Subject: Manipulators for our hot cells

Dear design office,

We run rows of shielded cells and need 40 sealed through-wall master-slave manipulators a year. The operator stands at the window and moves a handle, and an arm in the cell copies hand, wrist and grip. The cell arm must be able to extend. The operator has to feel the load, and a power failure must neither drop it nor end the work.

The arm handles 9 kg in its grip, on objects up to 70 mm wide, and now and then makes a straight lift of 27 kg slung beneath it. It must pick things off the cell floor, 3,050 mm below the port's axis, and set them on a shelf 1,300 mm above that floor. We need 50° of swing to each side. The operator's hand needs 850 mm of vertical travel.

The wall is 1,000 mm thick. The port is lined with 10 inch pipe, 273 mm outside and 254 mm bore; please supply the liner for building in. The ceiling is 3,800 mm above the floor on both sides. Our hoist allows 600 kg for the complete unit, liner included.

Cell air must not reach the operating gallery while the arm works, and we want to leak-test the barrier without opening the cell. Across the port opening we need shielding equal to at least 160 mm of steel. People enter the cell only at planned shutdowns, so whatever sits inside must run from one shutdown to the next and bear wiping down.

A socket by the port can give 24 V DC, 130 W at most.

Please tell us plainly where a target can't be met.

Kind regards,
Head of cell operations

---

**A small load on a long arm**

The tong's 9 kg are 88.3 N. On an arm long enough for the floor, about 3.35 m, that makes 88.3 × 3.35 = 296 N m about the shoulder when the arm is level, and 256 N m about the port when it is swung 60° sideways. The 27 kg are 265 N, lifted straight only.

A servo arm would need motors and force sensors in the cell for every motion, and it stops with the power. I let the hand drive everything through stainless cables at one to one. Motors only offset the cell arm from the handle, and all three drives lock themselves.

**Crossing the wall**

Cables could run straight through the port under a gaiter over the cell arm. That gaiter would have to follow nearly 1.9 m of telescope, and one tear opens the cell. I take a 219 mm steel tube that turns in the liner on two 200 x 250 x 24 ball bearings, each behind a lip seal. Its turning is the sideways swing, pinned at ±60°. Inside it five 15 mm shafts carry lift, azimuth, two wrist drives and grip, with a lip seal at each end.

Shoulder pitch is too heavy for such a shaft. Payload plus about 98 N m of arm imbalance, on a sector of 63 mm radius, pulls (296 + 98)/0.063 = 6,250 N. On a 17 mm drum that is 106 N m, and a 15 mm shaft would wind up 23° over 1,520 mm. Two 16 mm tie rods do it instead. They stretch 0.25 mm at that pull, and slide only 126 mm, so no part of them passes from one room to the other.

Twelve 20 mm steel discs shield the tube at the hot end. A ray through their 7 mm lead hole would meet no steel, so a 30 mm steel bar is welded on behind it. The lead leaves through a slot in the bar's foot, and beyond the slot the bar is solid for 160 mm. Filling the rest of the tube's bore would add about 200 kg and break the 600 kg limit. A 180 mm ring in the liner and a 180 mm sleeve on the tube put a step in the gap round it.

**Three tubes to the floor**

With one 970 mm telescope the tip would end 2,443 mm below the shoulder, 607 mm short of the floor. A trunk longer by 910 mm would reach it, but drawn in, its tip would hang 667 mm above the floor, under the shelf. So the cell arm has a middle tube that a winch extends by 910 mm. The master needs only its boom.

The tubes are 114.3, 88.9 and 63.5 mm, each with 3 mm walls, extruded in 6063 with ribs and flat tracks for rollers. Forty machines use about 100 m of the trunk profile a year, enough for a die. A level boom with 9 kg sees 88.3 × 1.29 = 114 N m, or 14 MPa.

The steel collar on the master trunk is the lift counterweight. It moves half as far as the boom, so it weighs about twice as much. Its idlers take up the wrist and grip cables, so lifting leaves the wrist alone.

**Balance and offset drives**

Five steel plates behind and above each shoulder balance the master fully and the cell arm by about half. Doubling the second stack would put another 25 kg in the cell. I balance the rest with a frame on the master side, tied to the cell arm by the tie rods, so it still balances that arm when the two lean differently. The frame stands 605 mm above the shoulder, which the ceiling allows.

The pitch actuator works between frame and master shoulder. Its lever is shortest, 77 mm, at the forward end: 6,000 N gives 462 N m against 296. The sideways jack has 178 mm at its worst end, 20° of offset: 2,000 N gives 356 N m. Payload and imbalance can ask 256 + 85 = 341. That leaves 4% before the seals' friction, and the imbalance is an estimate, so the jack must be stronger, and be tested at this load. The winch motor gives 6 N m × 3/0.04 m = 450 N before losses; 27 kg plus about 10 kg of tubes, wrist and tong need 363 N. Whether gears and taut cables lose less than the 87 N between must be worked out.

**Wrist and fingers**

Two cable drums drive a bevel differential, so elevation and twist both have their drives in the fixed housing. At the pads 9 kg make 19 N m. Shared by two 48:24 trains onto 20 mm drums, that is 237 N of cable difference. These 1.6 mm cables are set to 130 N each, so they stay taut up to 260 N. The 24-tooth pinions see about 195 MPa at the tooth root, hence hardenable 420 stainless.

Lifting 9 kg puts 177 N in the lift cable. Azimuth is worse: with the arm level and the tong crosswise, 88.3 × 0.262 = 23 N m on a 50 mm drum is 463 N. At 130 N one cable would go slack, so this pair is set to 300 N.

The tong's cranks are 56 mm long and open the pads to 82 mm. At a friction of 0.5, 9 kg need 88 N at each jaw. I estimate that 0.7 of the squeeze arrives, so the operator squeezes 126 N once and a ratchet holds it.

**Making forty a year**

Nearly everything is turned, milled or laser-cut. The two forked overhangs are sand cast in A356: cut from solid, each would start as an 82 kg block. The handle's grip and finger loops are sintered in PA12. Bearings, seals, bevel gears, drives and switches are bought.

A selector in the handle pulls in one relay at a time. All three motors together would take 12 A; one takes 5 A at most, 120 W. The supply lead hangs with slack for the full swing, a coiled cord serves the handle, and the winch lead crosses the wall tube through two glands.

For assembly, the shield stack goes on its hub, the bar is welded on behind the lead hole, a draw wire for the lead is laid round it, and the tube is welded over them. The tube enters from the operator's side, then come flanges, bearings and seals. The shafts and rods go in through the cell-side plate. Arms are built on the bench, hung on hollow stubs and then cabled. The cell arm's turnbuckles are in the cell, so they are reset at shutdowns.

**Against the brief**

- Floor: met; the tip reaches 3,353 mm below the axis.
- Shelf: met; drawn in, the tip is about 1,560 mm above the floor with the jaws shut.
- Side swing: met, 60°. Hand travel: met, 970 mm. Opening: met, 82 mm.
- Ceiling: met; nothing rises more than 645 mm above the axis, and 750 are free.
- Mass: met by estimate, 461 to 521 kg; to be weighed. Liner: supplied, 273 mm outside and 254 mm bore, but 223 mm in the ring at the cell end.
- Power: met by 0.4 W: 5 A for a drive and 0.4 A for control make 129.6 W, so the current limit's tolerance must lie below 5 A. The reversing speed controller for the drives isn't in the unit; we supply it loose, to be fitted ahead of the socket, and set it to hold the current to 5 A, at starting too.
- 9 kg: missed. The hanging arm carries the load once it is gripped, but the grip is in doubt: on thin objects the jaws use 22 of the handle slider's 32 mm, and so hard a squeeze will probably stretch the cable by more than the 10 mm left. A thicker cable, larger wrist sheaves and a longer slider stroke must be worked out for 176 N at each jaw, as 88 N leaves no reserve. In one squeeze that would take 252 N, more than many hands can give, so once the jaws have closed, the handle must tighten them in several lighter squeezes on its ratchet. With the tong level, a wrist cable slackens if the load's centre lies more than 10 to 20 mm ahead of the pads' middle. With the tong crosswise, azimuth cables set to 130 N would slacken beyond about 34° of lean. They are set to 300 N, which adds friction: half of 463 N is 232 N, and the tong's own weight and a load gripped off-centre come on top. One cable then pulls 300 + 232 = 532 N and must break at no less than five times that, 2,660 N; the 1.6 mm one breaks at about 2 kN at most, so this pair must be thicker. The cell arm's rear return rope then pulls about 6 × 130 + 2 × 300 = 1,380 N, plus the grip cable's pull. That is up to 2 × 88 × 56 × 0.96/26 = 364 N, or 728 N with 176 N at each jaw, so the rope pulls up to about 2,110 N. Its pulleys' 12 x 32 bearings would carry twice that, 4.2 kN, but are rated near 3 kN. They must be larger, and the 3 mm rope thicker, to break at no less than five times its pull, 10.6 kN. The other two 3 mm return ropes pull about 6 × 130 + 728 = 1,510 N and break near 5 kN, not 7.5 kN, so they and their bearings must grow too. The 6 mm pitch rope breaks near 20 kN, not at five times its 6,250 N, 31 kN: it needs a thicker rope or larger sectors. At full reach and full side swing, the middle tube's guide rollers carry about 1.8 kN, because only 172 mm of roller spacing is left; a common 8 x 22 bearing is rated near 1.4 kN static. That pose needs a lower load until tested. These rollers need 12 x 32 bearings, rated near 3 kN, and a wider trunk foot. The tube's ribs must be wider too: on 4.8 mm of aluminium 1.8 kN press about 600 MPa even under the larger rollers, and dent it. With the arm level, about 2.1 kN press some 490 MPa on the 10 mm flat tracks, so these and the 11 mm wide rollers on them must be widened as well.
- Feel: to be tested. The cables carry the load back, but at full reach the cell arm's lever is 3.35 m and the handle's at most about 2.2 m, so the hand then carries more than the load's weight.
- 27 kg: missed with the 1.6 mm lift cable, which breaks at about 2 kN at most; to be tested with a stronger one. The lift puts 530 N in it. Lift and winch cable must break at no less than five times their pull, 2,650 and 1,815 N; thicker ones need larger idlers and wider drums.
- Power failure: met within the reach set at that moment; the hand drive needs no power, but the offsets stay where they are. With the middle tube fully out, the hanging arm then can't reach the shelf, and with it drawn in, not the floor: missed there, until the drives get a standby battery. The pitch lock may have to hold about 1,100 N along its rod; to be tested.
- Barrier: to be tested. The sideways lock's screw passes through the master flange, and a bare thread there would leave the gap round the tube to the cell-side seals alone. So the screw has a plain 12 mm shank behind its thread, which runs in a lip seal in the flange.
- Leak test: met. A valve pressurises the tube and so tests the shaft and rod seals, but it doesn't reach the gap outside the tube. A second valve, in the master flange, opens into that gap and tests the main seals, the lock screw's seal and the flanges' O-rings.
- Shielding: 240 mm in the tube, at least 180 mm round it and 160 mm behind the lead hole, but missed in the thin clearances round discs, shafts and rods; the dose through them must be worked out. The stronger grip, the stronger lift, winch and azimuth cables with their idlers and drums, the stronger pitch and return ropes with their sectors and pulleys, the stronger sideways jack, the drives' standby battery, and the middle tube's larger guide rollers with their wider foot, ribs and tracks aren't in the model below yet. They and the dose hold up its release.
- Running between shutdowns: to be tested. Tong and arm are changed by hand with tools, so only at a shutdown, and the winch motor sits in the cell. Wiping down is to be tested too: the open cables and idlers are hard to reach. Please tell us the time between shutdowns and the cell's dose rate; grease, NBR seals, nylon jackets and motor must be chosen for them.

Beyond 20° of sideways offset some cables would touch the rope jackets, and at 20° about 34 N m of the cell arm's imbalance are left for the hand or the lock. These ropes carry the cell arm, so the jack's end switches are set to stop the offset at 20°.

design.py (build123d, millimetres) builds the pieces and their assembly, and ends with product, the parts list, where each made piece names the folder of its shop programs. Part 1 of 5:

FILE: design.py
"""Sealed through-wall master-slave manipulator for a hot cell, 9 kg, with an extending slave arm."""
import math
from bisect import bisect
from collections import defaultdict
from contextlib import contextmanager
from functools import cache
from itertools import accumulate, groupby

from build123d import *


# ---- Axes and pose
WALL = 1000  # thickness of the shielding wall
OVERHANG = 775  # wall to the shoulder's axis
TRUNK_OFFSET = 122  # shoulder's axis to the trunk's
WRIST_OFFSET, WRIST_DROP = 47, 90  # elevation axis: in front of the boom, below its end
X_SWING, X_INDEX = 60, 20  # the jack's end switches are set to this offset
Y_SWING, Y_INDEX = (-25, 30), (-20, 70)  # positive takes the hand toward the wall
Z_STROKE, Z_INDEX = 970, 910
ELEVATION, TWIST = (-24, 116), 270  # elevation counts downward from square to the boom
LEAN, FRAME_LEAN, Z_OUT, ELEVATED = 20, 10, 36, 68

# ---- Wall unit: lengths count outward from the wall's face, (y, z) about the tube's axis
LINER_OD, LINER_WALL, LINER_OUT = 273, 9.5, 45  # 10 inch pipe: the 254 mm opening
LINER_RINGS = {"master": (65, 254), "slave": (180, 223)}  # its turned ends: length, bore
SHIELD_SLEEVE, SHIELD_SLEEVE_AT = (219.3, 249, 180), -320  # with the slave's ring it puts a step in the gap round the seal tube
BEARING_FLOAT = 2  # the slave's main bearing is free to move so far each way
FLANGE_D, FLANGE_FACE = 310, 125
MAIN_BEARING, MAIN_BEARING_AT = (200, 250, 24), 81
MAIN_SEAL = (200, 230, 15)
RETAINER_D, RETAINER_FACE, RETAINER_PCD = 280, 133, 266
LINER_SCREWS_AT, LINER_SEAL_AT, RETAINER_SEAL_AT = 15, 32.5, 114
X_LOCK_AT, X_LOCK_ANGLE, SHOE_FLOOR, STAR_SCREW = 63, 65, 3, 60
X_LOCK_SCREW, Y_LOCK_SCREW = (10, 50, 8), (6, 18, 5)  # thread, its length, and the flexible shaft that turns it
X_LOCK_SEAL, X_LOCK_SEAL_IN, X_LOCK_SHANK = (12, 22, 7), 8.5, 30  # the seal, how deep it sits in the flange, and where the X lock's thread gives way to a plain shank
GAP_VALVE_ANGLE = 115  # the test valve for the gap round the seal tube
LOCK_GROOVE = (14, 7, 15)  # width, depth and flank angle: the wedge gives the X lock nearly four times the grip
X_STOP_R, X_STOP_ANGLE, STOP_PIN_D = 147, 250, 10
X_STOP_SPREAD = X_SWING + 2 * math.degrees(math.asin(STOP_PIN_D / 2 / X_STOP_R))
SEAL_TUBE_OD, SEAL_TUBE_WALL, SEAL_TUBE_OUT, HUB_DOWEL_AT = 219, 6, 50, 37.5  # a dowel lines each hub up for welding
HUB_BACK, HUB_FACE, HUB_NOSE, HUB_BORE, HUB_PCD = 25, 137, 230, 120, 178
INDEX_BEARING, INDEX_BEARINGS_AT = (150, 176, 13), (172, 217)
SHIELD_D, SHIELD_T, SHIELD_DISCS, TIE_PCD, TIE_LENGTH = 206, 20, 12, 164, 275
SHIELD_BAR = (30, 60, 160)  # behind the lead's hole: diameter, length of the slot in its foot, solid length
SEAL_PLATE_D, SEAL_PLATE_FACE = 158, 254
SHAFT_D, SHAFT_END, DRUM_PIN_AT, DRUM_GROOVE_AT, DRUM_R = 15, 283, 260, 274, 17
DRUM_HALF, SEAL_LEAD = 10.5, (0.45, 2)  # a ground lead-in for a seal's lip: height, length
SHAFT_PITCH, SHAFT_ROW = 41, 21
SHAFTS = {"azimuth": (-SHAFT_PITCH, SHAFT_ROW), "Z": (0, SHAFT_ROW),
          "wrist a": (SHAFT_PITCH, -SHAFT_ROW), "wrist b": (0, -SHAFT_ROW), "grip": (-SHAFT_PITCH, -SHAFT_ROW)}
LEAD_THROUGH, TEST_PORT = (SHAFT_PITCH / 2, 0), (54, 0)
TIE_RODS = {1: (35, 28), -1: (-SHAFT_PITCH / 2, 0)}  # they take the upper and the lower Y rope across the wall
TIE_ROD_D, TIE_ROD_THREAD, TIE_ROD_END, TIE_ROD_GUIDE, ROD_SEAL = 16, 10, 326, 110, (16, 22, 5)  # the end: in the middle of its stroke
BRACKET_SCREWS, PLATE_SCREWS = [(-20.5, 64.3), (20.5, 64.3)], [(-67.5, 0), (67.5, 0)]
TRANSFER_AXLES, BRACKET_BASE = {-SHAFT_PITCH: 53, 0: 75, SHAFT_PITCH: 53}, 8  # the middle one stands out, so that its cables pass over the others
ROOT_AT, ROOT_D, ROOT_PCD, ROOT_T = 244, 230, 216, 11
INDEX_ARM_T, JACK_ARM_AT = 30, (207, 232)
JACK_PLANE, JACK_CASE_PIN, JACK_NUT_PIN, JACK_PIN_D, JACK_ARM_TURN = 187, (-70, -200), (240, -205), 16, -45

# ---- Overhang: rows of (x, bottom, top, half width, fullness)
OVERHANG_ROWS = [(250, -101, 101, 101, 2), (335, -101, 100, 101, 2.1), (440, -98, 76, 97, 2.8), (560, -90, 54, 90, 3.6), (680, -60, 46, 86, 4.5), (817, -42, 42, 84, 5)]
OVERHANG_ROOM = [(236, -94, 94, 94, 2), (330, -94, 93, 94, 2.1), (440, -90, 68, 84, 2.8), (488, -87, 59, 70, 3), (545, -83, 49, 61, 3.2)]
FORK_INSIDE, FORK_OUTSIDE, FORK_BORE, FORK_RECESS = 64, 86, 46, 77
STUB_PCD, STUB_FACE = 58, 92
LOCK_ROD_PIVOT, LOCK_ROD_Y, LOCK_BOSS_Y, LOCK_BOSS_D = (448, -100), -100, -94, 30
JUNCTION_AT, JUNCTION_Y, JUNCTION_SCREWS = (385, -8), 106, 44

# ---- Pulleys and cables: radii are to the cable's middle
LANE, CABLE_D = 7, 1.6  # 7 x 49 stainless wire rope, set to 130 N, and for azimuth to 300 N
HEAVY_LANE, RETURN_D = 12, 3  # a 7 x 49 return rope holds against all the cables of a telescope
ROPE_D = 7  # the Y ropes: 6 mm stainless wire rope in a nylon jacket
STUDS = {4: (8, 7, 3.5, 25), 6: (12, 10, 6, 28), 10: (18, 14, 12.5, 68)}  # swaged on a rope's end, by thread: its length, across flats, the shank and its height
IDLER_R, RETURN_PULLEY_R, HEAD_PULLEY_R, SECTOR_R = 14, 24, 35, 63
AXLE_D, CLIP_GROOVE = 8, (6, 0.8)  # the groove of DIN 6799 6: diameter, width
ANCHOR_D = 3.5  # a drum's pocket for the ball on a cable's end; the dead turns take the pull
CABLE_RUN = -84  # carriage idlers, from the trunk's axis
BANKS = {"master": [(0, -14.6)], "slave": [(-10.5, -12), (10.5, 12)]}  # their rims lead the cables through the shoulder's axis, so that Y leaves the cables' length alone

# ---- Arms: the origin lies on the shoulder's axis, z up the trunk; u counts from the trunk's axis
TRUNK, MIDDLE, BOOM = (114.3, 108.3), (88.9, 82.9), (63.5, 57.5)  # outside, bore
RIB_W, RIB_H, KEY_RIB_ANGLE, ROLLER_R = 4.8, 3, 200, 13.2  # ROLLER_R: the floor of a guide roller's groove
FLAT, TRACKS, ROLLER_PLAY = 0.3, range(40, 360, 90), 0.03  # the extrusions have flat tracks for the rollers: four in a bore, two outside
PULLEY_BEARING, HEAVY_BEARING, TRACK_ROLLER = (AXLE_D, 22, LANE), (12, 32, HEAVY_LANE), (AXLE_D, 26, LANE)  # bore, outside, width of the inner ring
TRUNK_FOOT, MASTER_TOP, SLAVE_TOP, MIDDLE_FOOT, MIDDLE_TOP = -985, 425, 90, -1085, 52
SHOULDER_Z, SHOULDER_HALF, EAR_Y, EAR_R = (-115, 58), 70, (48, 62), 36
SHOULDER_SCREWS = [(a, z) for a in (-45, 45) for z in (-90, 35)]
ANCHOR_PIN, EAR_BEARING, ROOM_FLOOR = (38, -72), (40, 62, 12), 67.5
CHEEK_Y, CHEEK_FOOT, CHEEK_SCREWS = (31.6, 35), 8.5, [(42, -48), (42, -100)]
SECTOR_T, SECTOR_HEX, SECTOR_SCREWS, SECTOR_ANCHOR = 10, 21, [(42, 21), (47, -6), (33, -33), (5, -47)], -32
SECTOR_Y = {"master": EAR_Y[0] - 0.5, "slave": EAR_Y[0]}  # their outer faces
NEEDLE_BEARING, NEEDLE_AT = (25, 32, 20), 50.5
LOCK_BAR_SCREWS, LOCK_SWIVEL, LOCK_BAR_Y = [(22, -101), (62, -101)], (20, -314), (-84, -74)
ROD_PLATE_SCREWS = [(u, y) for u in (-46, 46) for y in (-55, 55)]
PIVOT_D, LEG_Y, LEG_HALF, LEG_Z = 25, (94, 169), 45, (-65, 430)
FRAME_SHAFT = (SECTOR_Y["master"] - SECTOR_T, LEG_Y[1] - 0.5)  # short, so that the end washer clamps
LEG_POCKET, COVER_SCREWS = (45, 372), [-45, 30, 388]
WEIGHT_X, WEIGHT_H, BRIDGE_T, WEIGHT_SCREWS = (-45, 95), 130, 45, [-25, 25]
BRACKET_BOLTS, PIN_SUNK = [(0, 465), (72, 535)], 10
ACTUATOR_Y, ACTUATOR_TOP, ACTUATOR_LUG, LUG_SCREWS = 107, (145, 541), (158, -17), [(152, -41), (152, 7)]
CONDUIT, CONDUIT_D, CONDUIT_TOP, CLAMP_Z, CLAMP_SCREWS = (92, 30), 12, -70, -104, [4, 16]
FOOT_SCREWS, MIDDLE_SCREWS, MASTER_CAP_SCREWS = (65, 115, 295), (30, 150, 300), (25, 115, 245, 335)
SLAVE_CAP_SCREWS = (0, 128, 232)  # each stands square to the cap's rim
TRUNK_WEIGHT, WEIGHT_BOLTS = (180, 30, 20), [(0, -50), (0, 50)]  # side, corner radius, thickness; each arm carries five of these plates
WEIGHTS_AT = {"master": (-102, 433), "slave": (-240, 443)}  # their middle, from the shoulder's axis
HORN_Y, HORN_SCREWS, MASTER_ARM_T = (26, 50), [(-78, -4), (-103, -4)], 10  # the master's lie between two arms on its cap
SLAVE_ARM_Y, SLAVE_ARM_SCREWS, SLAVE_STACKS = (118, 130), [(x, z) for x in (88, 156) for z in (-25, 40)], {1: 3, -1: 2}  # the slave's pass outside the fork; the odd plate balances the Y actuator
FOOT_R, FOOT_HALF, FOOT_EAR_Y, FOOT_AXLE_Z, RETURN_PULLEY_Z = 68, 20, (31.5, 46.5), -11.5, 50
RETURNS = {"master": (165, 70, -1), "slave": (26, 62, 1)}  # a foot's heavy pulley: angle, radius of its axle, side of its lug
TRIM_RETURN, TRUNK_RETURNS = (-30, 70, -1), [(-15, 73.5, -1), (165, 73.5, -1)]  # the master's light front pulley; those of the slave's trunk
RETURN_TAB, RETURN_STUD, TRIM_STUD = (-93, -79, -46, -17), (-86, -24), (63, 0)
KNOB_RODS, KNOB_ROD_END, KNOB_ROD_TOP = {"lock knob": (-8, -82), "X lever": (-8, 82)}, -120, 30  # they work the Y and the X lock
AZIMUTH_BEARING, AZIMUTH_R, AZIMUTH_GROOVES = (80, 100, 10), 50, (-25.5, -31)
AZIMUTH_PEG_Z, AZIMUTH_POST_R, ROLLER_Z, DRUM_END = -39, 60, -62, -80
AZIMUTH = 180 - math.degrees(math.asin(7 / AZIMUTH_POST_R))  # where the 6 mm peg meets the 8 mm post
BOOM_LENGTH, BOOM_SCREWS_IN, HEAD_Z = 1150, 10, (1155, 1180)
BOOM_BEARING, HEAD_STUD_Y, CARRIER_T, CARRIER_PCD, CARRIER_AXLE_Z = (50, 65, 7), 26, 8, 74, 20
CARRIAGE_TOP, COLLAR_H, COLLAR_AXLE_Z, COLLAR_FACET, COLLAR_FRONT = -622, 158, -22, 69.3, 74
Z_STOP = SHOULDER_Z[0] - CARRIAGE_TOP - (Z_STROKE - Z_OUT) // 2  # two posts of this length end the collar's rise
COLLAR_ROLLERS = [(u, z) for u in (-10.45, 10.45) for z in (-12, -COLLAR_H + 12)]
COLLAR_GUIDES, COLLAR_HALF = (-40, -118), 72  # ball-tipped screws on the ribs' tops
BRACKET_FACE, BRACKET_DROP, COLLAR_SCREWS = -85, 38, [(-83, -34), (-83, 34)]  # the return pulley hangs under the idlers, so that the cables don't cock the collar
HEAD_AXLE_UP = 48
GUIDE_ROD, GUIDE_ROD_D, ROD_PLATE_T = (70, 75), 12, 12  # the slave arm, from here on
BLOCK_TOP, BLOCK_AXLE_Z, BLOCK_LOBE, BLOCK_HALF, BLOCK_PULLEY_Z = 15, -14, (-145, -35), 114, -173
MIDDLE_HEAD_Z, MIDDLE_AXLE_Z, MIDDLE_SCREWS_Z, TRUNK_ROLLER_Z = (-20, 4), 21, -10, -24
WINCH_Y, ROW_Z, SLAVE_HEAD = (39, 47), 190, (41, 145)
WINCH_AT, WINCH_R, WINCH_MODULE, WINCH_TEETH = (-54, 255), 40, 1.5, (20, 60)
MOTOR_AT = (WINCH_AT[0] + WINCH_MODULE * sum(WINCH_TEETH) / 2, WINCH_AT[1])
MOTOR_SCREWS = [(a, b) for a in (-20, 20) for b in (-20, 20)]
WINCH_FEET = [-48, 56]

# ---- Wrist: the origin lies on the elevation axis, x toward the boom
WRIST_TEETH, BEVEL_TEETH, BEVEL_MODULE = (24, 36, 48), (16, 32), 1.5  # spur module 1
WRIST_TRAIN = WRIST_TEETH[0] / 2 + WRIST_TEETH[1] + WRIST_TEETH[2] / 2
WRIST_SLOPE = math.degrees(math.acos(WRIST_OFFSET / WRIST_TRAIN))
WRIST_IDLER_AT = (WRIST_TEETH[1] + WRIST_TEETH[2]) / 2
WRIST_R, WRIST_HALF, WRIST_ROUND, WRIST_TOP, WRIST_POCKET = 33, 31, 10, 82, 23.5
WRIST_GEAR_Y, WRIST_DRUM_R, WRIST_GROOVES, DRIVE_PIN_R = (16.5, 22.5), 20, (5, 12), 18
DRUM_SEAT, LOCK_HOLES = 19, 18
ADAPTER_SCREWS = [(u, y) for u in (-11, 11) for y in (-21, 21)]
HOOK_SCREW, HOOK_SPACER, HOOK_T = (WRIST_OFFSET, 72), 15, 5  # it stands off, so that a bail passes behind its tip
YOKE_HALF, YOKE_NOSE, PEG_R, SHEAVES, SHEAVE_R, GRIP_SHEAVE_R = 19, 59, 13.5, [(3, -8.3), (3, 8.3)], 7.6, 15
OUTPUT_BEARINGS, IDLER_AXLE = (28, 34, YOKE_NOSE - 6), 10  # three bearings 6901; the idlers run on 6900

# ---- Handle and tong: x runs along the twist axis
SOCKET, SHANK_D, SHANK_END = (47, 65), 16, 63
TOOL_OUT = YOKE_NOSE + 2 - SOCKET[0]  # their origin, from the elevation axis
DECK, LINK_T, PIVOT_L = -2.5, 4.8, 5
GRIP, HANDLE_GUIDES, HANDLE_PIN_Y = 32, (166, 180), 10  # of the slider's stroke, 10 go into the stretch of the cable
LEVER_PIVOT, LEVER_OPEN, LEVER_PIN, LEVER_LOOP, TOGGLE = (76, 22), 31, (46, 40), (78, 94), 80  # the toggle's pin: radius, and angle outside the lever
GRIP_SCREWS, PAWL_PIVOT, PAWL_NOSE, PAWL_LIFT, PAWL_LOCK = (74, 102), (116, -7), 130, 6, (124, -8.8)  # the trigger hangs in front of the grip
PAWL_SPRING_X, PAWL_SPRING_Z, HANDLE_HALF = (100, 113.5), -26, 9
GRIP_BALLS = {"master": 75.5, "slave": 116.2}  # the balls on the grip cable's ends lie in the sliders
CRANK_PIVOT, TONG_LINK_PIVOT, TONG_LINK, TONG_OPEN, TONG_SHUT = (98, 38), (120, 15), 56, 43, -3
TONG_GUIDES, TONG_PIN_Y, SPRING_SEATS, PAD = (122, 136), 12, (68, 113), (36, 16, 3)
TONG_STROKE = 2 * (CRANK_PIVOT[1] - TONG_PIN_Y) * math.tan(math.radians(TONG_OPEN - TONG_SHUT) / 2)
JAW_OPEN = TONG_LINK * (math.sin(math.radians(TONG_OPEN)) - math.sin(math.radians(TONG_SHUT)))  # each jaw: 82 between them

# ---- Lamp box: the origin lies in the middle of its back, x toward the operator
BOX_AT, BOX, BOX_WALL, LID_T = (76, 25, 27), (52, 90, 56), 3, 2
BOX_SCREWS, LID_SCREWS = [(-12, -15), (12, -15)], [(y, z) for y in (-40, 40) for z in (-23, 23)]
BOARD, BOARD_X, BOARD_SCREWS = (70, 48, 1.6), 10, [(-31, 0), (31, 0)]
LAMPS, STOP_BUTTON_AT, CORD_AT = [(-22, 8), (0, 8), (22, 8)], (38, 0), (22, -22)
PLUGS = {"J1": (0.5, 18), "J2": (-2, -18.5), "J3": (-21, 12), "J4": (16, -18.5)}  # their middles on the board
WALL_SOCKET = (0, 60, -710)  # from the tube's axis

TIGHT_SMALL, TIGHT, TIGHT_LARGE = 0.01, 0.02, 0.03  # interference at bearing rings up to 22, up to 50 and over 50 mm
PULLEY_FIT, PRESS = 0.025, 0.04  # interference in a pulley, which has no shoulder, and between two made pieces
BOND = 0.03  # play for retaining compound
EDGE_BREAK = 0.3  # the chamfer on the open edges of the large cut pieces

X, Y, Z = Vector(1, 0, 0), Vector(0, 1, 0), Vector(0, 0, 1)
CUT = Mode.SUBTRACT
DOWN, UP = (Align.CENTER, Align.CENTER, Align.MAX), (Align.CENTER, Align.CENTER, Align.MIN)
PITCH = {3: 0.5, 4: 0.7, 5: 0.8, 6: 1, 8: 1.25, 10: 1.5, 12: 1.5, 2 * DRUM_R: 2}


# ======================================================================== Features
def polar(r, angle, about=(0, 0)):
    return about[0] + r * math.cos(math.radians(angle)), about[1] + r * math.sin(math.radians(angle))


def circle_of(pcd, count, first=0):
    return [polar(pcd / 2, first + 360 * k / count) for k in range(count)]


def radial(angle):
    return Vector(*polar(1, angle))


def facing(point, way, x=None):
    """A place whose z points along way."""
    return Plane(origin=Vector(point), z_dir=Vector(way), x_dir=x).location


def on(axis, level, points):
    """Sketch points lifted to a level: (y, z) across x, (x, z) across y, (x, y) across z."""
    return [Vector({"x": (level, a, b), "y": (a, level, b), "z": (a, b, level)}[axis]) for a, b in points]


def outline(*corners):
    """A sketch through corners (u, v) or (u, v, radius)."""
    with BuildSketch() as sketch:
        Polygon(*[c[:2] for c in corners], align=None)
        for u, v, r in (c for c in corners if len(c) > 2):
            fillet(sketch.vertices().sort_by_distance((u, v, 0))[0], r)
    return sketch.sketch


def rect(u0, u1, v0, v1, r=0):
    return outline(*[(u, v, r) if r else (u, v) for u, v in ((u0, v0), (u1, v0), (u1, v1), (u0, v1))])


def disc(d, *centres):
    with BuildSketch() as sketch:
        with Locations(*(centres or [(0, 0)])):
            Circle(d / 2)
    return sketch.sketch


def belt(*circles):
    """A sketch drawn counter-clockwise round circles (u, v, radius): a negative radius is a hollow, 0 a corner."""
    runs = []
    for a, b in zip(circles, circles[1:] + circles[:1]):
        out = math.degrees(math.atan2(b[1] - a[1], b[0] - a[0]) - math.acos((a[2] - b[2]) / math.dist(a[:2], b[:2])))
        runs.append((polar(a[2], out, a), polar(b[2], out, b), out))
    with BuildSketch() as sketch:
        with BuildLine():
            for c, before, after in zip(circles, runs[-1:] + runs, runs):
                if c[2]:
                    turn = (after[2] - before[2]) % 360 - 360 * (c[2] < 0)
                    ThreePointArc(before[1], polar(c[2], before[2] + turn / 2, c), after[0])
                Line(after[0], after[1])
        make_face()
    return sketch.sketch


def blended(sketch, r):
    """The sketch with its sharp inside corners rounded for the cutter."""
    face = sketch.face()
    solid = lambda v: sum(face.is_inside(Vector(v) + radial(15 + 30 * k) * 0.05) for k in range(12))
    return face.fillet_2d(r, [v for v in face.vertices() if solid(v) > 6])


def slab(sketch, axis, start, end, mode=Mode.ADD, taper=0):
    """Extrudes a sketch along an axis, between two levels."""
    plane = {"x": Plane.YZ.offset(start), "y": Plane.XZ.offset(-start), "z": Plane.XY.offset(start)}[axis]
    extrude(plane * sketch, amount=abs(end - start), dir={"x": X, "y": Y, "z": Z}[axis] * math.copysign(1, end - start), mode=mode, taper=taper)


def turned(*corners, lead=0.5):
    """Revolves corners (r, z), listed counter-clockwise, about z. Square outside corners get a lead-in chamfer; a third number sets another size."""
    points = []
    for before, here, after in zip(corners[-1:] + corners[:-1], corners, corners[1:] + corners[:1]):
        p, size = Vector(*here[:2]), here[2] if len(here) > 2 else lead
        a, b = Vector(*before[:2]) - p, Vector(*after[:2]) - p
        square = abs(a.dot(b)) < 1e-6 and a.cross(b).Z < 0 and p.X > 0 and min(a.length, b.length) > 2.4 * size > 0
        points += [p + a.normalized() * size, p + b.normalized() * size] if square else [p]
    revolve(Plane.XZ * outline(*[(p.X, p.Y) for p in points]), axis=Axis.Z)


def drilled(d, depth, way, mouths):
    with Locations(*[facing(m, -way) for m in mouths]):
        Cylinder(d / 2, depth, align=DOWN, mode=CUT)


def tapped(d, depth, way, mouths):
    """A blind thread, with the tap drill's hole three pitches deeper."""
    drilled(d, depth, way, mouths)
    drilled(round(d - PITCH[d] + 0.01, 1), depth + 3 * PITCH[d], way, mouths)


def seat(d, depth, way, mouths, lead=0.5):
    """A bore with a lead-in chamfer."""
    drilled(d, depth, way, mouths)
    with Locations(*[facing(m, -way) for m in mouths]):
        Cone(d / 2, d / 2 + lead, lead, align=DOWN, mode=CUT)


def countersunk(d, depth, way, mouths, sunk=0.1):
    """A clearance hole for an ISO 10642 screw whose head lies a little under the face."""
    drilled(round(1.1 * d + 0.09, 1), depth, way, mouths)
    with Locations(*[facing(m, -way) for m in mouths]):
        Cone(d / 2, 1.12 * d + sunk, 0.62 * d + sunk, align=DOWN, mode=CUT)


def involute(module, teeth, backlash, steps=4):
    """One flank of a 20 degree tooth, from root to tip: (radius, degrees from the tooth's middle)."""
    pitch, roll = module * teeth / 2, lambda a: math.tan(a) - a
    base = pitch * math.cos(math.radians(20))
    low = max(base, pitch - 1.25 * module)
    radii = [low + (pitch + module - low) * k / steps for k in range(steps + 1)]
    return [(r, math.degrees((math.pi * module / 2 - backlash) / 2 / pitch + roll(math.radians(20)) - roll(math.acos(base / r)))) for r in radii]


def spur(module, teeth, backlash=0.08):
    """A spur gear's outline, with a tooth on +x."""
    flank, root = involute(module, teeth, backlash), module * (teeth / 2 - 1.25)
    with BuildSketch() as sketch:
        with BuildLine():
            for middle in (360 * k / teeth for k in range(teeth)):
                rise, fall = [polar(r, middle - a) for r, a in flank], [polar(r, middle + a) for r, a in flank[::-1]]
                gap = [polar(root, middle + flank[0][1]), polar(root, middle + 360 / teeth - flank[0][1])]
                Spline(*rise)
                ThreePointArc(rise[-1], polar(flank[-1][0], middle), fall[0])
                Spline(*fall)
                Polyline(*([fall[-1], *gap, polar(flank[0][0], middle + 360 / teeth - flank[0][1])] if flank[0][0] > root + 1e-6 else gap))
        make_face()
    return sketch.sketch


def section(x, low, high, half, n, draft=2):
    """A rounded outline across x, drawn toward both sides of the parting y = 0. n: 2 is an ellipse, 5 nearly square."""
    z, tall, edges = (low + high) / 2, (high - low) / 2, []
    lean = min(math.tan(math.radians(draft)) * half, 0.6 * tall)
    turns = [k * math.pi / 400 for k in range(401)]
    rise = [abs(math.sin(t)) ** (2 / n) if 0 < k < 400 else 0 for k, t in enumerate(turns)]
    for side in (half, -half):
        fine = [Vector(x, side * r, z + (tall - lean * r) * math.copysign(abs(math.cos(t)) ** (2 / n), math.cos(t))) for t, r in zip(turns, rise)]
        run = [0, *accumulate((b - a).length for a, b in zip(fine, fine[1:]))]
        spots = [(bisect(run, s := run[-1] * k / 12) - 1, s) for k in range(1, 12)]
        points = [fine[0], *(fine[i] + (fine[i + 1] - fine[i]) * ((s - run[i]) / (run[i + 1] - run[i])) for i, s in spots), fine[-1]]
        ways = [Vector(0, way * side, -lean).normalized() * (run[-1] / 12) for way in (1, -1)]
        edges.append(Edge.make_spline(points, ways, parameters=list(range(13)), scale=False))
    return Wire(edges)


def flowing(rows, nose=0, draft=2, count=24):
    """A smooth solid along x through rows (x, bottom, top, half width, fullness). nose closes its end as a barrel of that radius."""
    rows = list(rows)
    if nose:
        x, low, high, half, n = rows.pop()
        rows += [(x - nose * (1 - math.sqrt(1 - f * f)), low * f, high * f, half * (1 - 1.3 * (1 - f) ** 4), n) for f in (1, 0.97, 0.87, 0.7, 0.5, 0.3, 0.15)]
    steps = [math.hypot(b[0] - a[0], 2 * max(abs(v - u) for u, v in zip(a[1:4], b[1:4]))) for a, b in zip(rows, rows[1:])]
    rates = [[(v - u) / h for u, v in zip(a, b)] for a, b, h in zip(rows, rows[1:], steps)]
    slopes = [rates[0], *([2 * p * q / (p + q) if p * q > 0 else 0 for p, q in zip(a, b)] for a, b in zip(rates, rates[1:])), rates[-1]]
    wires = []
    for i in range(count):
        s, k = i * sum(steps) / (count - 1), 0
        while k < len(steps) - 1 and s > steps[k]:
            s, k = s - steps[k], k + 1
        t, h = s / steps[k], steps[k]
        wires.append(section(*[(1 + 2 * t) * (1 - t) ** 2 * a + t * (1 - t) ** 2 * h * p + t * t * (3 - 2 * t) * b + t * t * (t - 1) * h * q
                               for a, b, p, q in zip(rows[k], rows[k + 1], slopes[k], slopes[k + 1])], draft))
    return Solid.make_loft(wires)


def hexagon(across_flats):
    with BuildSketch() as sketch:
        RegularPolygon(across_flats / 2, 6, major_radius=False)
    return sketch.sketch


# ======================================================================== Standard parts
@cache
def make_cap_screw(d, length):  # ISO 4762
    head, key = {3: (5.5, 2.5), 4: (7, 3), 5: (8.5, 4), 6: (10, 5), 8: (13, 6), 10: (16, 8)}[d]
    with BuildPart() as screw:
        turned((0, -length), (d / 2, -length, 0.1 * d), (d / 2, 0), (head / 2, 0, 0), (head / 2, d, 0.09 * d), (0, d))
        slab(hexagon(key), "z", d / 2, d, CUT)
    return screw.part


@cache
def make_button_screw(d, length):  # ISO 7380
    head, high, key = {3: (5.7, 1.65, 2), 4: (7.6, 2.2, 2.5), 5: (9.5, 2.75, 3), 6: (10.5, 3.3, 4), 8: (14, 4.4, 5)}[d]
    with BuildPart() as screw:
        turned((0, -length), (d / 2, -length, 0.1 * d), (d / 2, 0), (head / 2, 0, 0), (head / 2, 0.15 * high), (0.45 * head, 0.4 * high), (0.35 * head, 0.75 * high), (0.22 * head, high), (0, high))
        slab(hexagon(key), "z", 0.4 * high, high, CUT)
    return screw.part


@cache
def make_flat_screw(d, length):  # ISO 10642
    with BuildPart() as screw:
        turned((0, -length), (d / 2, -length, 0.1 * d), (d / 2, -0.62 * d), (1.12 * d, 0), (0, 0))
        slab(hexagon({3: 2, 4: 2.5, 5: 3, 6: 4, 8: 5}[d]), "z", -0.44 * d, 0, CUT)
    return screw.part


@cache
def make_set_screw(d, length):  # ISO 4026
    with BuildPart() as screw:
        turned((0, -length), (d / 2, -length, 0.12 * d), (d / 2, 0, 0), (0, 0))
        slab(hexagon(d / 2), "z", -0.45 * d, 0, CUT)
    return screw.part


DOG = {4: (2.5, 2), 5: (3.5, 2.5)}  # the point's diameter and length: it ends short of the tube's bore


@cache
def make_dog_screw(d, length):  # ISO 4028; the shoulder behind its point lies on z = 0
    across, long = DOG[d]
    with BuildPart() as screw:
        turned((0, -long), (across / 2, -long, 0.2), (across / 2, 0), (d / 2, 0, 0.3), (d / 2, length - long, 0), (0, length - long))
        slab(hexagon(d / 2), "z", length - long - 0.45 * d, length - long, CUT)
    return screw.part


SHOULDER_SCREW = {5: (4, 4.5, 9, 4, 2.5), 8: (6, 8, 13, 5.5, 4), 10: (8, 8, 14, 4, 5), 12: (10, 12, 18, 9, 6)}  # thread, its length, head, its height, key


@cache
def make_shoulder_screw(d, length):
    (thread, reach, head, high, key), length = SHOULDER_SCREW[d], length + 0.1
    with BuildPart() as screw:
        turned((0, -reach), (thread / 2, -reach), (thread / 2, 0), (d / 2 - 0.015, 0, 0), (d / 2 - 0.015, length), (head / 2, length, 0), (head / 2, length + high), (0, length + high), lead=0.4)
        slab(hexagon(key), "z", length + high / 2, length + high, CUT)
    return screw.part


@cache
def make_dowel(d, length):  # ISO 2338, and ISO 8734 if hardened
    with BuildPart() as pin:
        turned((0, 0), (d / 2, 0), (d / 2, length), (0, length), lead=d / 10)
    return pin.part


@cache
def make_ring(bore, outside, width, lead=0.0):  # washers, shims, bushes, retaining rings, bearing rings, spacers
    with BuildPart() as ring:
        turned((bore / 2, 0), (outside / 2, 0), (outside / 2, width), (bore / 2, width), lead=lead)
    return ring.part


def race_track(bore, outside, width, gap):
    """Where a bearing's rings part."""
    r, ball = bore / 2 + 0.16 * (outside - bore) + gap, (outside - bore) / 8
    return [(r, 0), *([(r, width / 2 - ball), (r + ball, width / 2), (r, width / 2 + ball)] if bore >= 40 else []), (r, width)]


@cache
def make_inner_ring(bore, outside, width):
    with BuildPart() as ring:
        turned((bore / 2, 0), *race_track(bore, outside, width, 0), (bore / 2, width), lead=0)
    return ring.part


@cache
def make_outer_ring(bore, outside, width):
    with BuildPart() as ring:
        turned((outside / 2, 0, 0.3), (outside / 2, width, 0.3), *race_track(bore, outside, width, 0.1)[::-1], lead=0)
    return ring.part


@cache
def make_retaining_ring(bore, outside, width):
    with BuildPart() as ring:
        slab(disc(outside) - disc(bore) - rect(0, outside, -bore / 10, bore / 10), "z", 0, width)
    return ring.part


@cache
def make_pulley_bearing(bore, outside, lane):  # its inner ring is a lane wide, so that a bank needs no shims
    with BuildPart() as bearing:
        neck, half = bore / 2 + 2, lane / 2 - 0.5
        turned((bore / 2, -lane / 2), (neck, -lane / 2), (neck, -half), (outside / 2, -half), (outside / 2, half), (neck, half), (neck, lane / 2), (bore / 2, lane / 2), lead=0)
    return bearing.part


@cache
def make_ball_screw():  # M8 x 12, with a running ball in its tip, which lies on z = 0
    with BuildPart() as screw:
        turned((0, 1.2), (4, 1.2, 0.8), (4, 12, 0), (0, 12))
        with Locations((0, 0, 2.5)):
            Sphere(2.5)
        slab(hexagon(4), "z", 8.4, 12, CUT)
    return screw.part


@cache
def make_e_clip():  # DIN 6799, groove 6
    with BuildPart() as clip:
        slab(disc(12) - disc(6) - outline((0, -2.6), (7, -3.4), (7, 3.4), (0, 2.6)), "z", 0, 0.7)
    return clip.part


@cache
def make_circlip():  # DIN 471, 16 x 1
    with BuildPart() as clip:
        slab((disc(18.7, (0, 0.45)) + (rect(-5, 5, -12, -5) & disc(22.6))) - disc(15.2) - rect(-1.65, 1.65, -12, 0) - disc(1.7, (-3.35, -9), (3.35, -9)), "z", 0, 1)
    return clip.part


@cache
def make_flange_nut():  # DIN 6923 M10
    with BuildPart() as nut:
        turned((5, 0), (10.9, 0), (10.9, 1.5), (7.4, 3), (5, 3), lead=0)
        slab(hexagon(15) - disc(10), "z", 1.5, 10)
    return nut.part


@cache
def make_threaded_rod(length):  # M10
    with BuildPart() as rod:
        turned((0, -length), (5, -length), (5, 0), (0, 0), lead=0.6)
    return rod.part


@cache
def make_o_ring(bore, cord):
    with BuildPart() as ring:
        Torus((bore + cord) / 2, cord / 2)
    return ring.part


@cache
def make_lip_seal(bore, outside, width):  # DIN 3760, its back on z = width
    with BuildPart() as seal:
        wall = (outside - bore) / 10
        turned((bore / 2, 0.2 * width), (bore / 2 + 2 * wall, 0.1 * width), (bore / 2 + 2 * wall, 0.75 * width), (outside / 2 - wall, 0.75 * width), (outside / 2 - wall, 0),
               (outside / 2, 0), (outside / 2, width), (bore / 2 + wall, width), lead=0)
    return seal.part


@cache
def make_gland():  # M12
    with BuildPart() as gland:
        turned((3, -8), (6, -8), (6, 5.5), (8.3, 5.5), (8.3, 17), (6, 22), (3, 22), lead=0)
        slab(hexagon(15) - disc(6), "z", 0, 3.5)
    return gland.part


@cache
def make_panel_nut(d):
    with BuildPart() as nut:
        slab(hexagon(d + 3) - disc(d), "z", 0, 2.8)
    return nut.part


@cache
def make_key(length):  # DIN 6885, 8 x 7, lying along z
    with BuildPart() as key:
        slab(belt((0, 4, 4.01), (0, length - 4, 4.01)), "y", 0, 7)
    return key.part


@cache
def make_star_knob():  # DIN 6336, 40 mm, on an M8 x 60 screw with a brass tip
    with BuildPart() as screw:
        turned((0, -STAR_SCREW), (4, -STAR_SCREW), (4, 0), (7, 0), (7, 10), (20, 10, 2), (20, 22, 2), (0, 22), lead=1)
        slab(disc(12, *circle_of(46, 7)), "z", 10, 22, CUT)
    return screw.part


@cache
def make_clamping_lever():  # 92 mm, with an M8 thread in its hub
    with BuildPart() as lever:
        turned((0, 0), (9.25, 0), (9.25, 9), (12.5, 9), (11, 36), (0, 36), lead=0.8)
        slab(belt((0, 25, 6.2), (87, 49, 5)), "y", -7, 7)
        drilled(8, 18, Z, [(0, 0, 0)])
    return lever.part


@cache
def make_stud(d):  # a threaded terminal; the rope is swaged into its shank
    reach, flats, shank, high = STUDS[d]
    with BuildPart() as stud:
        turned((0, -reach), (d / 2, -reach), (d / 2, 0), (shank / 2, d), (shank / 2, high), (0, high), lead=0.1 * d)
        slab(hexagon(flats), "z", 0, d)
    return stud.part


@cache
def make_test_valve():  # M5; for the leak test one puts the seal tube under pressure, the other the gap round it
    with BuildPart() as valve:
        turned((0, -6), (2.5, -6), (2.5, 0), (3.8, 0, 0), (3.8, 16), (0, 16))
        slab(hexagon(8), "z", 0, 5)
    return valve.part


@cache
def make_stop_post():  # a hexagon standoff with an M6 x 10 stud
    with BuildPart() as post:
        turned((0, -10), (3, -10), (3, 0), (0, 0))
        slab(hexagon(10), "z", 0, Z_STOP)
        drilled(6, 12, -Z, [(0, 0, Z_STOP)])
    return post.part


@cache
def make_knurled_screw(d, length):  # DIN 653
    with BuildPart() as screw:
        turned((0, -length), (d / 2, -length), (d / 2, 0), (2 * d, 0, 0.3), (2 * d, d - 0.5), (0, d - 0.5), lead=0.1 * d)
    return screw.part


@cache
def make_ball_knob():  # DIN 319, 40 mm, M8
    with BuildPart() as knob:
        with Locations((0, 0, 18)):
            Sphere(20)
        split(bisect_by=Plane.XY)
        drilled(8, 18, Z, [(0, 0, 0)])
    return knob.part


@cache
def make_rod_end():  # female, M8; the shank points to +x
    with BuildPart() as eye:
        slab(disc(24), "z", -4.5, 4.5)
        slab(disc(11.6), "x", 10, 36)
        slab(disc(11), "z", -6, 6)
        drilled(8, 12, -Z, [(0, 0, 6)])
        drilled(8, 17, -X, [(36, 0, 0)])
    return eye.part


def make_insert(d, length):  # heat-set; it stands on z = -length
    with BuildPart() as insert:
        turned((d / 2, -length), (d / 2 + 0.5, -length), (d / 2 + 0.5, 0), (d / 2, 0), lead=0)
    return insert.part


@cache
def make_shaft_collar(d, outside, hole, through=False):  # DIN 705: A has a set screw, B a cross pin
    with BuildPart() as collar:
        turned((d / 2, 0, 0), (outside / 2, 0), (outside / 2, d), (d / 2, d, 0))
        drilled(hole, outside if through else outside / 2, -X, [(outside / 2, 0, d / 2)])
    return collar.part


# ======================================================================== Wall unit
@cache
def make_wall_tube():
    with BuildPart() as tube:
        slab(disc(LINER_OD) - disc(LINER_OD - 2 * LINER_WALL), "z", LINER_RINGS["slave"][0] - LINER_OUT - WALL, LINER_OUT - LINER_RINGS["master"][0])
    return tube.part


@cache
def make_liner_ring(length, bore):  # welded to the pipe, and turned true for the flange's socket and O-ring
    r, back = LINER_OD / 2, LINER_OUT - length
    with BuildPart() as ring:
        turned((bore / 2, back), (r, back), (r, LINER_OUT - 6), (r - 1.6, LINER_OUT), (bore / 2, LINER_OUT, 1))
    return ring.part


@cache
def make_wall_flange(master):
    socket, groove, rim = LINER_OD / 2 + 0.1, LINER_OD / 2 + 3.2, FLANGE_D / 2
    race, play = ((MAIN_BEARING[1] - TIGHT_LARGE) / 2, 0) if master else (MAIN_BEARING[1] / 2 + 0.02, BEARING_FLOAT)
    floor, face = MAIN_BEARING_AT - play, FLANGE_FACE + play
    with BuildPart() as flange:
        turned((socket, 0, 1), (rim, 0), (rim, face, 3), (race, face, 1), (race, floor), (race - 6, floor), (race - 6, LINER_OUT), (socket, LINER_OUT),
               (socket, LINER_SEAL_AT + 2.6, EDGE_BREAK), (groove, LINER_SEAL_AT + 2.6), (groove, LINER_SEAL_AT - 2.6), (socket, LINER_SEAL_AT - 2.6, EDGE_BREAK))
        tapped(6, 12, -Z, on("z", face, circle_of(RETAINER_PCD, 8, 22.5)))
        for angle in range(0, 360, 90):
            seat(10, 22, -radial(angle), [radial(angle) * rim + Z * LINER_SCREWS_AT])
        if master:
            drilled(STOP_PIN_D + BOND, 20, -Z, on("z", FLANGE_FACE, [polar(X_STOP_R, X_STOP_ANGLE + s * X_STOP_SPREAD) for s in (-1, 1)]))
            drilled(10, 40, -radial(X_LOCK_ANGLE), [radial(X_LOCK_ANGLE) * rim + Z * X_LOCK_AT])
            drilled(X_LOCK_SEAL[0] + 0.5, 16, -radial(X_LOCK_ANGLE), [radial(X_LOCK_ANGLE) * rim + Z * X_LOCK_AT])
            drilled(X_LOCK_SEAL[1], X_LOCK_SEAL_IN, -radial(X_LOCK_ANGLE), [radial(X_LOCK_ANGLE) * rim + Z * X_LOCK_AT])
            for d, depth in ((10, 0.5), (5, 8.5), (4.2, 40)):  # a test valve opens into the gap round the seal tube
                drilled(d, depth, -radial(GAP_VALVE_ANGLE), [radial(GAP_VALVE_ANGLE) * rim + Z * X_LOCK_AT])
    return flange.part


def lock_wedge(inner, outer, z=0):
    """Corners (r, z) on the flanks of the X lock's groove, between two heights over the hub's rim."""
    width, _, angle = LOCK_GROOVE
    return [(SEAL_TUBE_OD / 2 + h, z + side * (width / 2 + h * math.tan(math.radians(angle)))) for h, side in ((outer, -1), (inner, -1), (inner, 1), (outer, 1))]


@cache
def make_lock_shoe():  # it wedges in the hub's groove, and the lock's screw holds it by its recess
    with BuildPart() as shoe:
        slab(outline(*lock_wedge(1.2 - LOCK_GROOVE[1], SHOE_FLOOR + 5)[::-1]), "y", -15, 15)
        drilled(10.4, 5, X, [(SEAL_TUBE_OD / 2 + SHOE_FLOOR, 0, 0)])
    return shoe.part


@cache
def make_seal_retainer():
    back, race, seal = MAIN_BEARING_AT + MAIN_BEARING[2], MAIN_BEARING[1] / 2 - 0.06, MAIN_SEAL[1] / 2
    groove = [(race, RETAINER_SEAL_AT - 2, 0), (MAIN_BEARING[1] / 2 - 2.3, RETAINER_SEAL_AT - 2), (MAIN_BEARING[1] / 2 - 2.3, RETAINER_SEAL_AT + 2), (race, RETAINER_SEAL_AT + 2, 0)]
    with BuildPart() as retainer:
        turned((seal, back, 1), (race, back, 1), *groove, (race, FLANGE_FACE), (RETAINER_D / 2, FLANGE_FACE), (RETAINER_D / 2, RETAINER_FACE, 1), (102, RETAINER_FACE), (102, FLANGE_FACE), (seal, FLANGE_FACE))
        drilled(6.6, 8, -Z, on("z", RETAINER_FACE, circle_of(RETAINER_PCD, 8, 22.5)))
    return retainer.part


@cache
def make_seal_tube():
    with BuildPart() as tube:
        slab(disc(SEAL_TUBE_OD) - disc(SEAL_TUBE_OD - 2 * SEAL_TUBE_WALL), "z", -WALL - SEAL_TUBE_OUT, SEAL_TUBE_OUT)
        drilled(6, SEAL_TUBE_WALL + 1, -Y, on("y", SEAL_TUBE_OD / 2, [(0, HUB_DOWEL_AT), (0, -WALL - HUB_DOWEL_AT)]))
    return tube.part


@cache
def make_hub():
    plug, journal, nose = SEAL_TUBE_OD / 2 - SEAL_TUBE_WALL - 0.25, (MAIN_BEARING[0] + TIGHT_LARGE) / 2, (INDEX_BEARING[0] + TIGHT_LARGE) / 2
    with BuildPart() as hub:
        turned((HUB_BORE / 2 + 1, HUB_BACK), (plug, HUB_BACK, 1), (plug, SEAL_TUBE_OUT), (SEAL_TUBE_OD / 2, SEAL_TUBE_OUT), *lock_wedge(-LOCK_GROOVE[1], 0, X_LOCK_AT),
               (SEAL_TUBE_OD / 2, MAIN_BEARING_AT - 5), (journal + 6, MAIN_BEARING_AT - 5), (journal + 6, MAIN_BEARING_AT), (journal, MAIN_BEARING_AT), (journal, HUB_FACE, 1), (nose + 3.9, HUB_FACE), (nose + 3.9, INDEX_BEARINGS_AT[0]), (nose, INDEX_BEARINGS_AT[0]),
               (nose, HUB_NOSE), (HUB_BORE / 2, HUB_NOSE, 1), (HUB_BORE / 2, HUB_NOSE - 100), (HUB_BORE / 2 + 1, HUB_NOSE - 100))
        tapped(8, 18, -Z, on("z", HUB_FACE, circle_of(HUB_PCD, 8, 22.5)))
        tapped(6, 15, -Z, on("z", HUB_NOSE, PLATE_SCREWS + [(y, s * z) for y, z in BRACKET_SCREWS for s in (-1, 1)]))
        tapped(10, 20, Z, on("z", HUB_BACK, circle_of(TIE_PCD, 3, 90)))
        drilled(6, 9, -Y, [(0, plug, HUB_DOWEL_AT)])
    return hub.part


@cache
def make_shield_disc():  # the close holes for the threaded rods line the stack up
    with BuildPart() as shield:
        slab(disc(SHIELD_D) - disc(SHAFT_D + 2, *SHAFTS.values()) - disc(TIE_ROD_D + 3, *TIE_RODS.values()), "z", 0, SHIELD_T)
        drilled(10.5, SHIELD_T, Z, circle_of(TIE_PCD, 3, 90))
        drilled(7, SHIELD_T, Z, [LEAD_THROUGH])
    return shield.part


@cache
def make_shield_bar():  # it stands behind the lead's hole; the slot in its foot lets the lead out
    d, slot, solid = SHIELD_BAR
    with BuildPart() as bar:
        slab(disc(d), "z", 0, slot + solid)
        slab(belt((0, 0, 4.5), (d, 0, 4.5)), "z", 0, slot, CUT)
    return bar.part


@cache
def make_seal_plate(hand):  # the slave's is the mirror image of the master's
    spigot, rim = HUB_BORE / 2 - 0.03, SEAL_PLATE_D / 2
    with BuildPart() as plate:
        turned((0, HUB_NOSE - 8), (spigot, HUB_NOSE - 8), (spigot, HUB_NOSE - 5.3, 0), (spigot - 1.5, HUB_NOSE - 5.3), (spigot - 1.5, HUB_NOSE - 2.6), (spigot, HUB_NOSE - 2.6, 0),
               (spigot, HUB_NOSE), (rim, HUB_NOSE), (rim, SEAL_PLATE_FACE), (0, SEAL_PLATE_FACE))
        *mouths, gland = on("z", SEAL_PLATE_FACE, [(hand * y, z) for y, z in (*SHAFTS.values(), LEAD_THROUGH)])
        seat(32 - TIGHT, 9, -Z, mouths)  # bearing 6002
        drilled(26, 17, -Z, mouths)  # lip seal
        drilled(SHAFT_D + 0.5, 32, -Z, mouths)
        drilled(6.6, 24, -Z, on("z", SEAL_PLATE_FACE, PLATE_SCREWS + [(y, s * z) for y, z in BRACKET_SCREWS for s in (-1, 1)]))
        drilled(12, 32, -Z, [gland])
        seat(ROD_SEAL[1], 32, -Z, on("z", SEAL_PLATE_FACE, [(hand * y, z) for y, z in TIE_RODS.values()]))
        if hand > 0:
            drilled(5, 8, -Z, on("z", SEAL_PLATE_FACE, [TEST_PORT]))
            drilled(4.2, 32, -Z, on("z", SEAL_PLATE_FACE, [TEST_PORT]))
    return plate.part


@cache
def make_tie_rod_guide():  # pressed into the seal plate from inside, with the rod's seal in front of it
    bore, outside, end = TIE_ROD_D / 2 + 0.04, (ROD_SEAL[1] + PRESS) / 2, SEAL_PLATE_FACE - ROD_SEAL[2]
    with BuildPart() as guide:
        turned((bore, end - TIE_ROD_GUIDE, 1.5), (12, end - TIE_ROD_GUIDE), (12, HUB_NOSE - 8, 0), (outside, HUB_NOSE - 8), (outside, end), (bore, end))
    return guide.part


def sealed_shaft(d, length):
    """Ground shafting with a lead-in at each end."""
    r, (high, long) = d / 2 - 0.005, SEAL_LEAD
    turned((0, 0), (r - high, 0), (r, long), (r, length - long), (r - high, length), (0, length))


@cache
def make_tie_rod():  # its stroke is far shorter than the seal tube, so no part of it goes from one room into the other
    length = WALL + 2 * TIE_ROD_END
    with BuildPart() as rod:
        sealed_shaft(TIE_ROD_D, length)
        for z, way in ((0, Z), (length, -Z)):
            tapped(TIE_ROD_THREAD, STUDS[TIE_ROD_THREAD][0] + 2, way, [(0, 0, z)])
    return rod.part


@cache
def make_transfer_shaft():  # the pins' holes are countersunk, so that they don't cut the seals
    length, pin = WALL + 2 * SHAFT_END, SHAFT_END - DRUM_PIN_AT
    with BuildPart() as shaft:
        sealed_shaft(SHAFT_D, length)
        for side in (-1, 1):
            seat(5, SHAFT_D, -Y * side, on("y", side * SHAFT_D / 2, [(0, pin), (0, length - pin)]), lead=0.8)
    return shaft.part


@cache
def make_transfer_drum():  # an M34 x 2 thread on its barrel is the cables' groove: one winds into the turns that the other leaves
    back, start, end = SEAL_PLATE_FACE, DRUM_GROOVE_AT - DRUM_HALF, DRUM_GROOVE_AT + DRUM_HALF
    with BuildPart() as drum:
        turned((SHAFT_D / 2, back), (10, back, 0), (10, back + 1), (11.5, back + 1), (11.5, start), (DRUM_R, start), (DRUM_R, end), (SHAFT_D / 2, end), lead=0.3)
        drilled(5, 23, -Y, on("y", 11.5, [(0, DRUM_PIN_AT)]))
        drilled(ANCHOR_D, DRUM_R, -Y, on("y", DRUM_R, [(0, start + 3), (0, end - 3)]))
    return drum.part


TRANSFER_AXLE_AT = DRUM_GROOVE_AT + IDLER_R


@cache
def make_idler_bracket():  # a comb with a tooth over each drum, and an idler on each side of a tooth
    half, outer, middle, top = DRUM_R - LANE / 2 - 0.05, TRANSFER_AXLES[SHAFT_PITCH], TRANSFER_AXLES[0], SEAL_PLATE_FACE + BRACKET_BASE
    side = [(SHAFT_PITCH + half, outer - 8), (SHAFT_PITCH + half, outer + 8), (half, middle + 8)]
    with BuildPart() as bracket:
        slab(outline(*side, *[(-y, z) for y, z in side[::-1]]), "z", SEAL_PLATE_FACE, top)
        for y, z in TRANSFER_AXLES.items():
            slab(rect(y - half, y + half, z - 8, z + 8), "z", top, TRANSFER_AXLE_AT + 8)
            drilled(AXLE_D + 0.1, 2 * half, -X, [(y + half, z, TRANSFER_AXLE_AT)])
        drilled(6.6, BRACKET_BASE, -Z, on("z", top, BRACKET_SCREWS))
    return bracket.part


@cache
def make_pulley(r, bearing=PULLEY_BEARING, cable=CABLE_D, floor=1.3):
    """floor: the width of the groove's bottom; its flanks lean 30 degrees."""
    core, rim, half, bore = r - cable / 2, r + cable / 2 + 0.7, bearing[2] / 2 - 0.15, bearing[1] - PULLEY_FIT
    mouth = floor / 2 + (rim - core) * math.tan(math.radians(30))
    with BuildPart() as pulley:
        turned((bore / 2, -half, 0.3), (rim, -half), (rim, -mouth), (core, -floor / 2), (core, floor / 2), (rim, mouth), (rim, half), (bore / 2, half, 0.3), lead=0)
    return pulley.part


@cache
def make_guide_roller():  # its groove takes a tube's rib
    core, rim, half, groove, bore = ROLLER_R, ROLLER_R + 2.3, LANE / 2 - 0.15, RIB_W / 2 + 0.1, PULLEY_BEARING[1] - PULLEY_FIT
    with BuildPart() as roller:
        turned((bore / 2, -half, 0.3), (rim, -half), (rim, -groove), (core, -groove), (core, groove), (rim, groove), (rim, half), (bore / 2, half, 0.3), lead=0)
    return roller.part


def clip_groove(r, z):
    d, width = CLIP_GROOVE
    return (r, z, 0), (d / 2, z), (d / 2, z + width), (r, z + width, 0)


@cache
def make_axle(grip):
    r, end = AXLE_D / 2 - 0.015, grip / 2 + 2.2
    with BuildPart() as axle:
        turned((0, -end), (r, -end), *clip_groove(r, -grip / 2 - CLIP_GROOVE[1]), *clip_groove(r, grip / 2), (r, end), (0, end), lead=0.3)
    return axle.part

@cache
def make_index_arm():
    face = HUB_FACE + INDEX_ARM_T
    with BuildPart() as arm:
        slab(belt((0, 0, 104), (-62, -125, 46), (*JACK_CASE_PIN, 27), (42, -172, -62)), "z", HUB_FACE, face)
        fillet(arm.edges().group_by(Axis.Z)[-1], 5)
        seat(SEAL_PLATE_D, INDEX_ARM_T, Z, [(0, 0, HUB_FACE)])
        drilled(9, INDEX_ARM_T, -Z, on("z", face, circle_of(HUB_PCD, 8, 22.5)))
        drilled(14, 9, -Z, on("z", face, circle_of(HUB_PCD, 8, 22.5)))
        seat(JACK_PIN_D, INDEX_ARM_T, -Z, on("z", face, [JACK_CASE_PIN]))
        drilled(STOP_PIN_D + BOND, 20, Z, on("z", HUB_FACE, [polar(X_STOP_R, X_STOP_ANGLE)]))
    return arm.part


@cache
def make_jack_arm():
    (back, face), pin = JACK_ARM_AT, Vector(*JACK_NUT_PIN).rotate(Axis.Z, -JACK_ARM_TURN)
    with BuildPart() as arm:
        slab(belt((0, 0, 118), (244, -60, -70), (pin.X, pin.Y, 26), (229, 48, 72)), "z", back, face)
        fillet(arm.edges().group_by(Axis.Z)[-1], 3)
        seat(196, face - back, -Z, [(0, 0, face)])
        drilled(6, face - back, -Z, on("z", face, circle_of(ROOT_PCD, 8, 22.5)))
        seat(JACK_PIN_D, face - back, Z, [pin + Z * back])
    return arm.part


@cache
def make_index_housing():
    race, (first, second), neck = (INDEX_BEARING[1] - TIGHT_LARGE) / 2, INDEX_BEARINGS_AT, 97.95
    with BuildPart() as housing:
        turned((race, first - 2), (neck, first - 2), (neck, JACK_ARM_AT[1]), (ROOT_D / 2, JACK_ARM_AT[1]), (ROOT_D / 2, ROOT_AT), (race, ROOT_AT), (race, second), (race - 4, second),
               (race - 4, first + INDEX_BEARING[2]), (race, first + INDEX_BEARING[2]))
        drilled(6.6, 12, -Z, on("z", ROOT_AT, circle_of(ROOT_PCD, 8, 22.5)))
    return housing.part


@cache
def make_slave_housing():
    with BuildPart() as housing:
        turned((SEAL_PLATE_D / 2, HUB_FACE), (105, HUB_FACE), (105, ROOT_AT - 16), (ROOT_D / 2, ROOT_AT - 16), (ROOT_D / 2, ROOT_AT), (97, ROOT_AT), (97, HUB_FACE + 15), (SEAL_PLATE_D / 2, HUB_FACE + 15))
        drilled(9, 15, Z, on("z", HUB_FACE, circle_of(HUB_PCD, 8, 22.5)))
        tapped(6, 11, -Z, on("z", ROOT_AT, circle_of(ROOT_PCD, 8, 22.5)))
    return housing.part


@cache
def overhang_room():
    """The hollow of the root and the gap between the cheeks."""
    with BuildPart() as room:
        add(flowing(OVERHANG_ROOM, count=12))
        slab(outline((375, 135), (375, 20, 30), (530, -40, 20), (530, -135), (850, -135), (850, 135)), "y", -FORK_INSIDE, FORK_INSIDE)
    return room.part


@cache
def overhang_form(stock=0):
    """The outside of the casting, with so much stock on the faces that are machined."""
    front, back, rim = ROOT_AT + ROOT_T + 5, ROOT_AT - stock, ROOT_D / 2
    with BuildPart() as form:
        slab(disc(ROOT_D), "x", ROOT_AT - 10, front)
        chamfer(form.edges().sort_by(Axis.X)[-1], front - ROOT_AT - ROOT_T + 0.5)  # 0.5 of it is left when the ring is faced
        slab(outline((back - stock, 0), (back, -rim - 1), (front - 3, -rim - 1), (front, 0), (front - 3, rim + 1), (back, rim + 1)), "z", -rim - 1, rim + 1, Mode.INTERSECT)
        slab(disc(ROOT_PCD - 2), "x", front - 4, front + 3, taper=45)  # blends the flange into the root
        add(flowing(OVERHANG_ROWS, nose=42, count=32))
        for side in (-1, 1):
            for panel in (outline((485, 34, 8), (485, -44, 8), (690, 24, 5)), outline((505, -58, 4), (600, -58, 14), (716, -24, 8), (716, 14, 8))):
                extrude(Plane.XZ.offset(-side * (FORK_RECESS + 24)) * offset(panel, 1.3), amount=24, dir=-Y * side, taper=3, mode=CUT)  # sunk panels between the ribs
            slab(disc(79, (OVERHANG, 0)), "y", side * (FORK_INSIDE - 4), side * (FORK_OUTSIDE + stock), taper=2)
        slab(disc(LOCK_BOSS_D, LOCK_ROD_PIVOT), "y", 0, LOCK_BOSS_Y - stock, taper=1.5)
        slab(rect(JUNCTION_AT[0] - 34, JUNCTION_AT[0] + 34, JUNCTION_AT[1] - 16, JUNCTION_AT[1] + 16, 8), "y", 80, JUNCTION_Y + stock, taper=2)
    return form.part


@cache
def make_overhang():
    with BuildPart() as fork:
        add(overhang_form())
        add(overhang_room(), mode=CUT)
        for side in (-1, 1):
            seat(FORK_BORE, FORK_OUTSIDE - FORK_INSIDE + 1, -Y * side, [(OVERHANG, side * FORK_OUTSIDE, 0)])
            tapped(5, 12, -Y * side, on("y", side * FORK_OUTSIDE, [polar(STUB_PCD / 2, a, (OVERHANG, 0)) for a in range(45, 360, 90)]))
        drilled(6.6, ROOT_T + 5, X, on("x", ROOT_AT, circle_of(ROOT_PCD, 8, 22.5)))
        slab(disc(ROOT_D + 10) - disc(ROOT_PCD - 11), "x", ROOT_AT + ROOT_T, ROOT_AT + ROOT_T + 6, CUT)  # the screws' heads bear here
        drilled(8, 4, Y, on("y", LOCK_BOSS_Y, [LOCK_ROD_PIVOT]))
        tapped(6, 10, Y, on("y", LOCK_BOSS_Y + 4, [LOCK_ROD_PIVOT]))
        tapped(4, 7, -Y, on("y", JUNCTION_Y, [(JUNCTION_AT[0] + s * JUNCTION_SCREWS / 2, JUNCTION_AT[1]) for s in (-1, 1)]))
        drilled(10, 24, -Y, on("y", JUNCTION_Y, [JUNCTION_AT]))
    return fork.part


# The X jack is bought: a gear motor with a lead screw, and a swivelling nut. The screw lies along x, the swivel pins along z.
JACK_SPAN = math.dist(JACK_CASE_PIN, JACK_NUT_PIN)


def swivel_pin(start, way, length):
    r, groove = JACK_PIN_D / 2 - 0.02, start + way * (length + 0.2)
    for d, a, b in ((2 * r, start, groove), (15.2, groove, groove + way * 1.1), (2 * r, groove + way * 1.1, groove + way * 3)):
        slab(disc(d), "z", a, b)


@cache
def make_jack_case():
    inside = HUB_FACE + INDEX_ARM_T - JACK_PLANE
    with BuildPart() as case:
        slab(rect(-26, 26, -76, 68, 10), "z", inside + 1, -inside - 1)
        fillet(case.edges().group_by(Axis.Z)[-1], 3)
        slab(disc(26), "z", inside + 0.1, inside + 1)
        swivel_pin(inside + 0.1, -1, INDEX_ARM_T + 0.1)
        slab(disc(48, (-54, 0)), "x", 26, 160)  # motor
        slab(disc(51, (-54, 0)), "x", 140, 166)  # its brush cap
        slab(disc(26), "x", 26, 38)
    return case.part
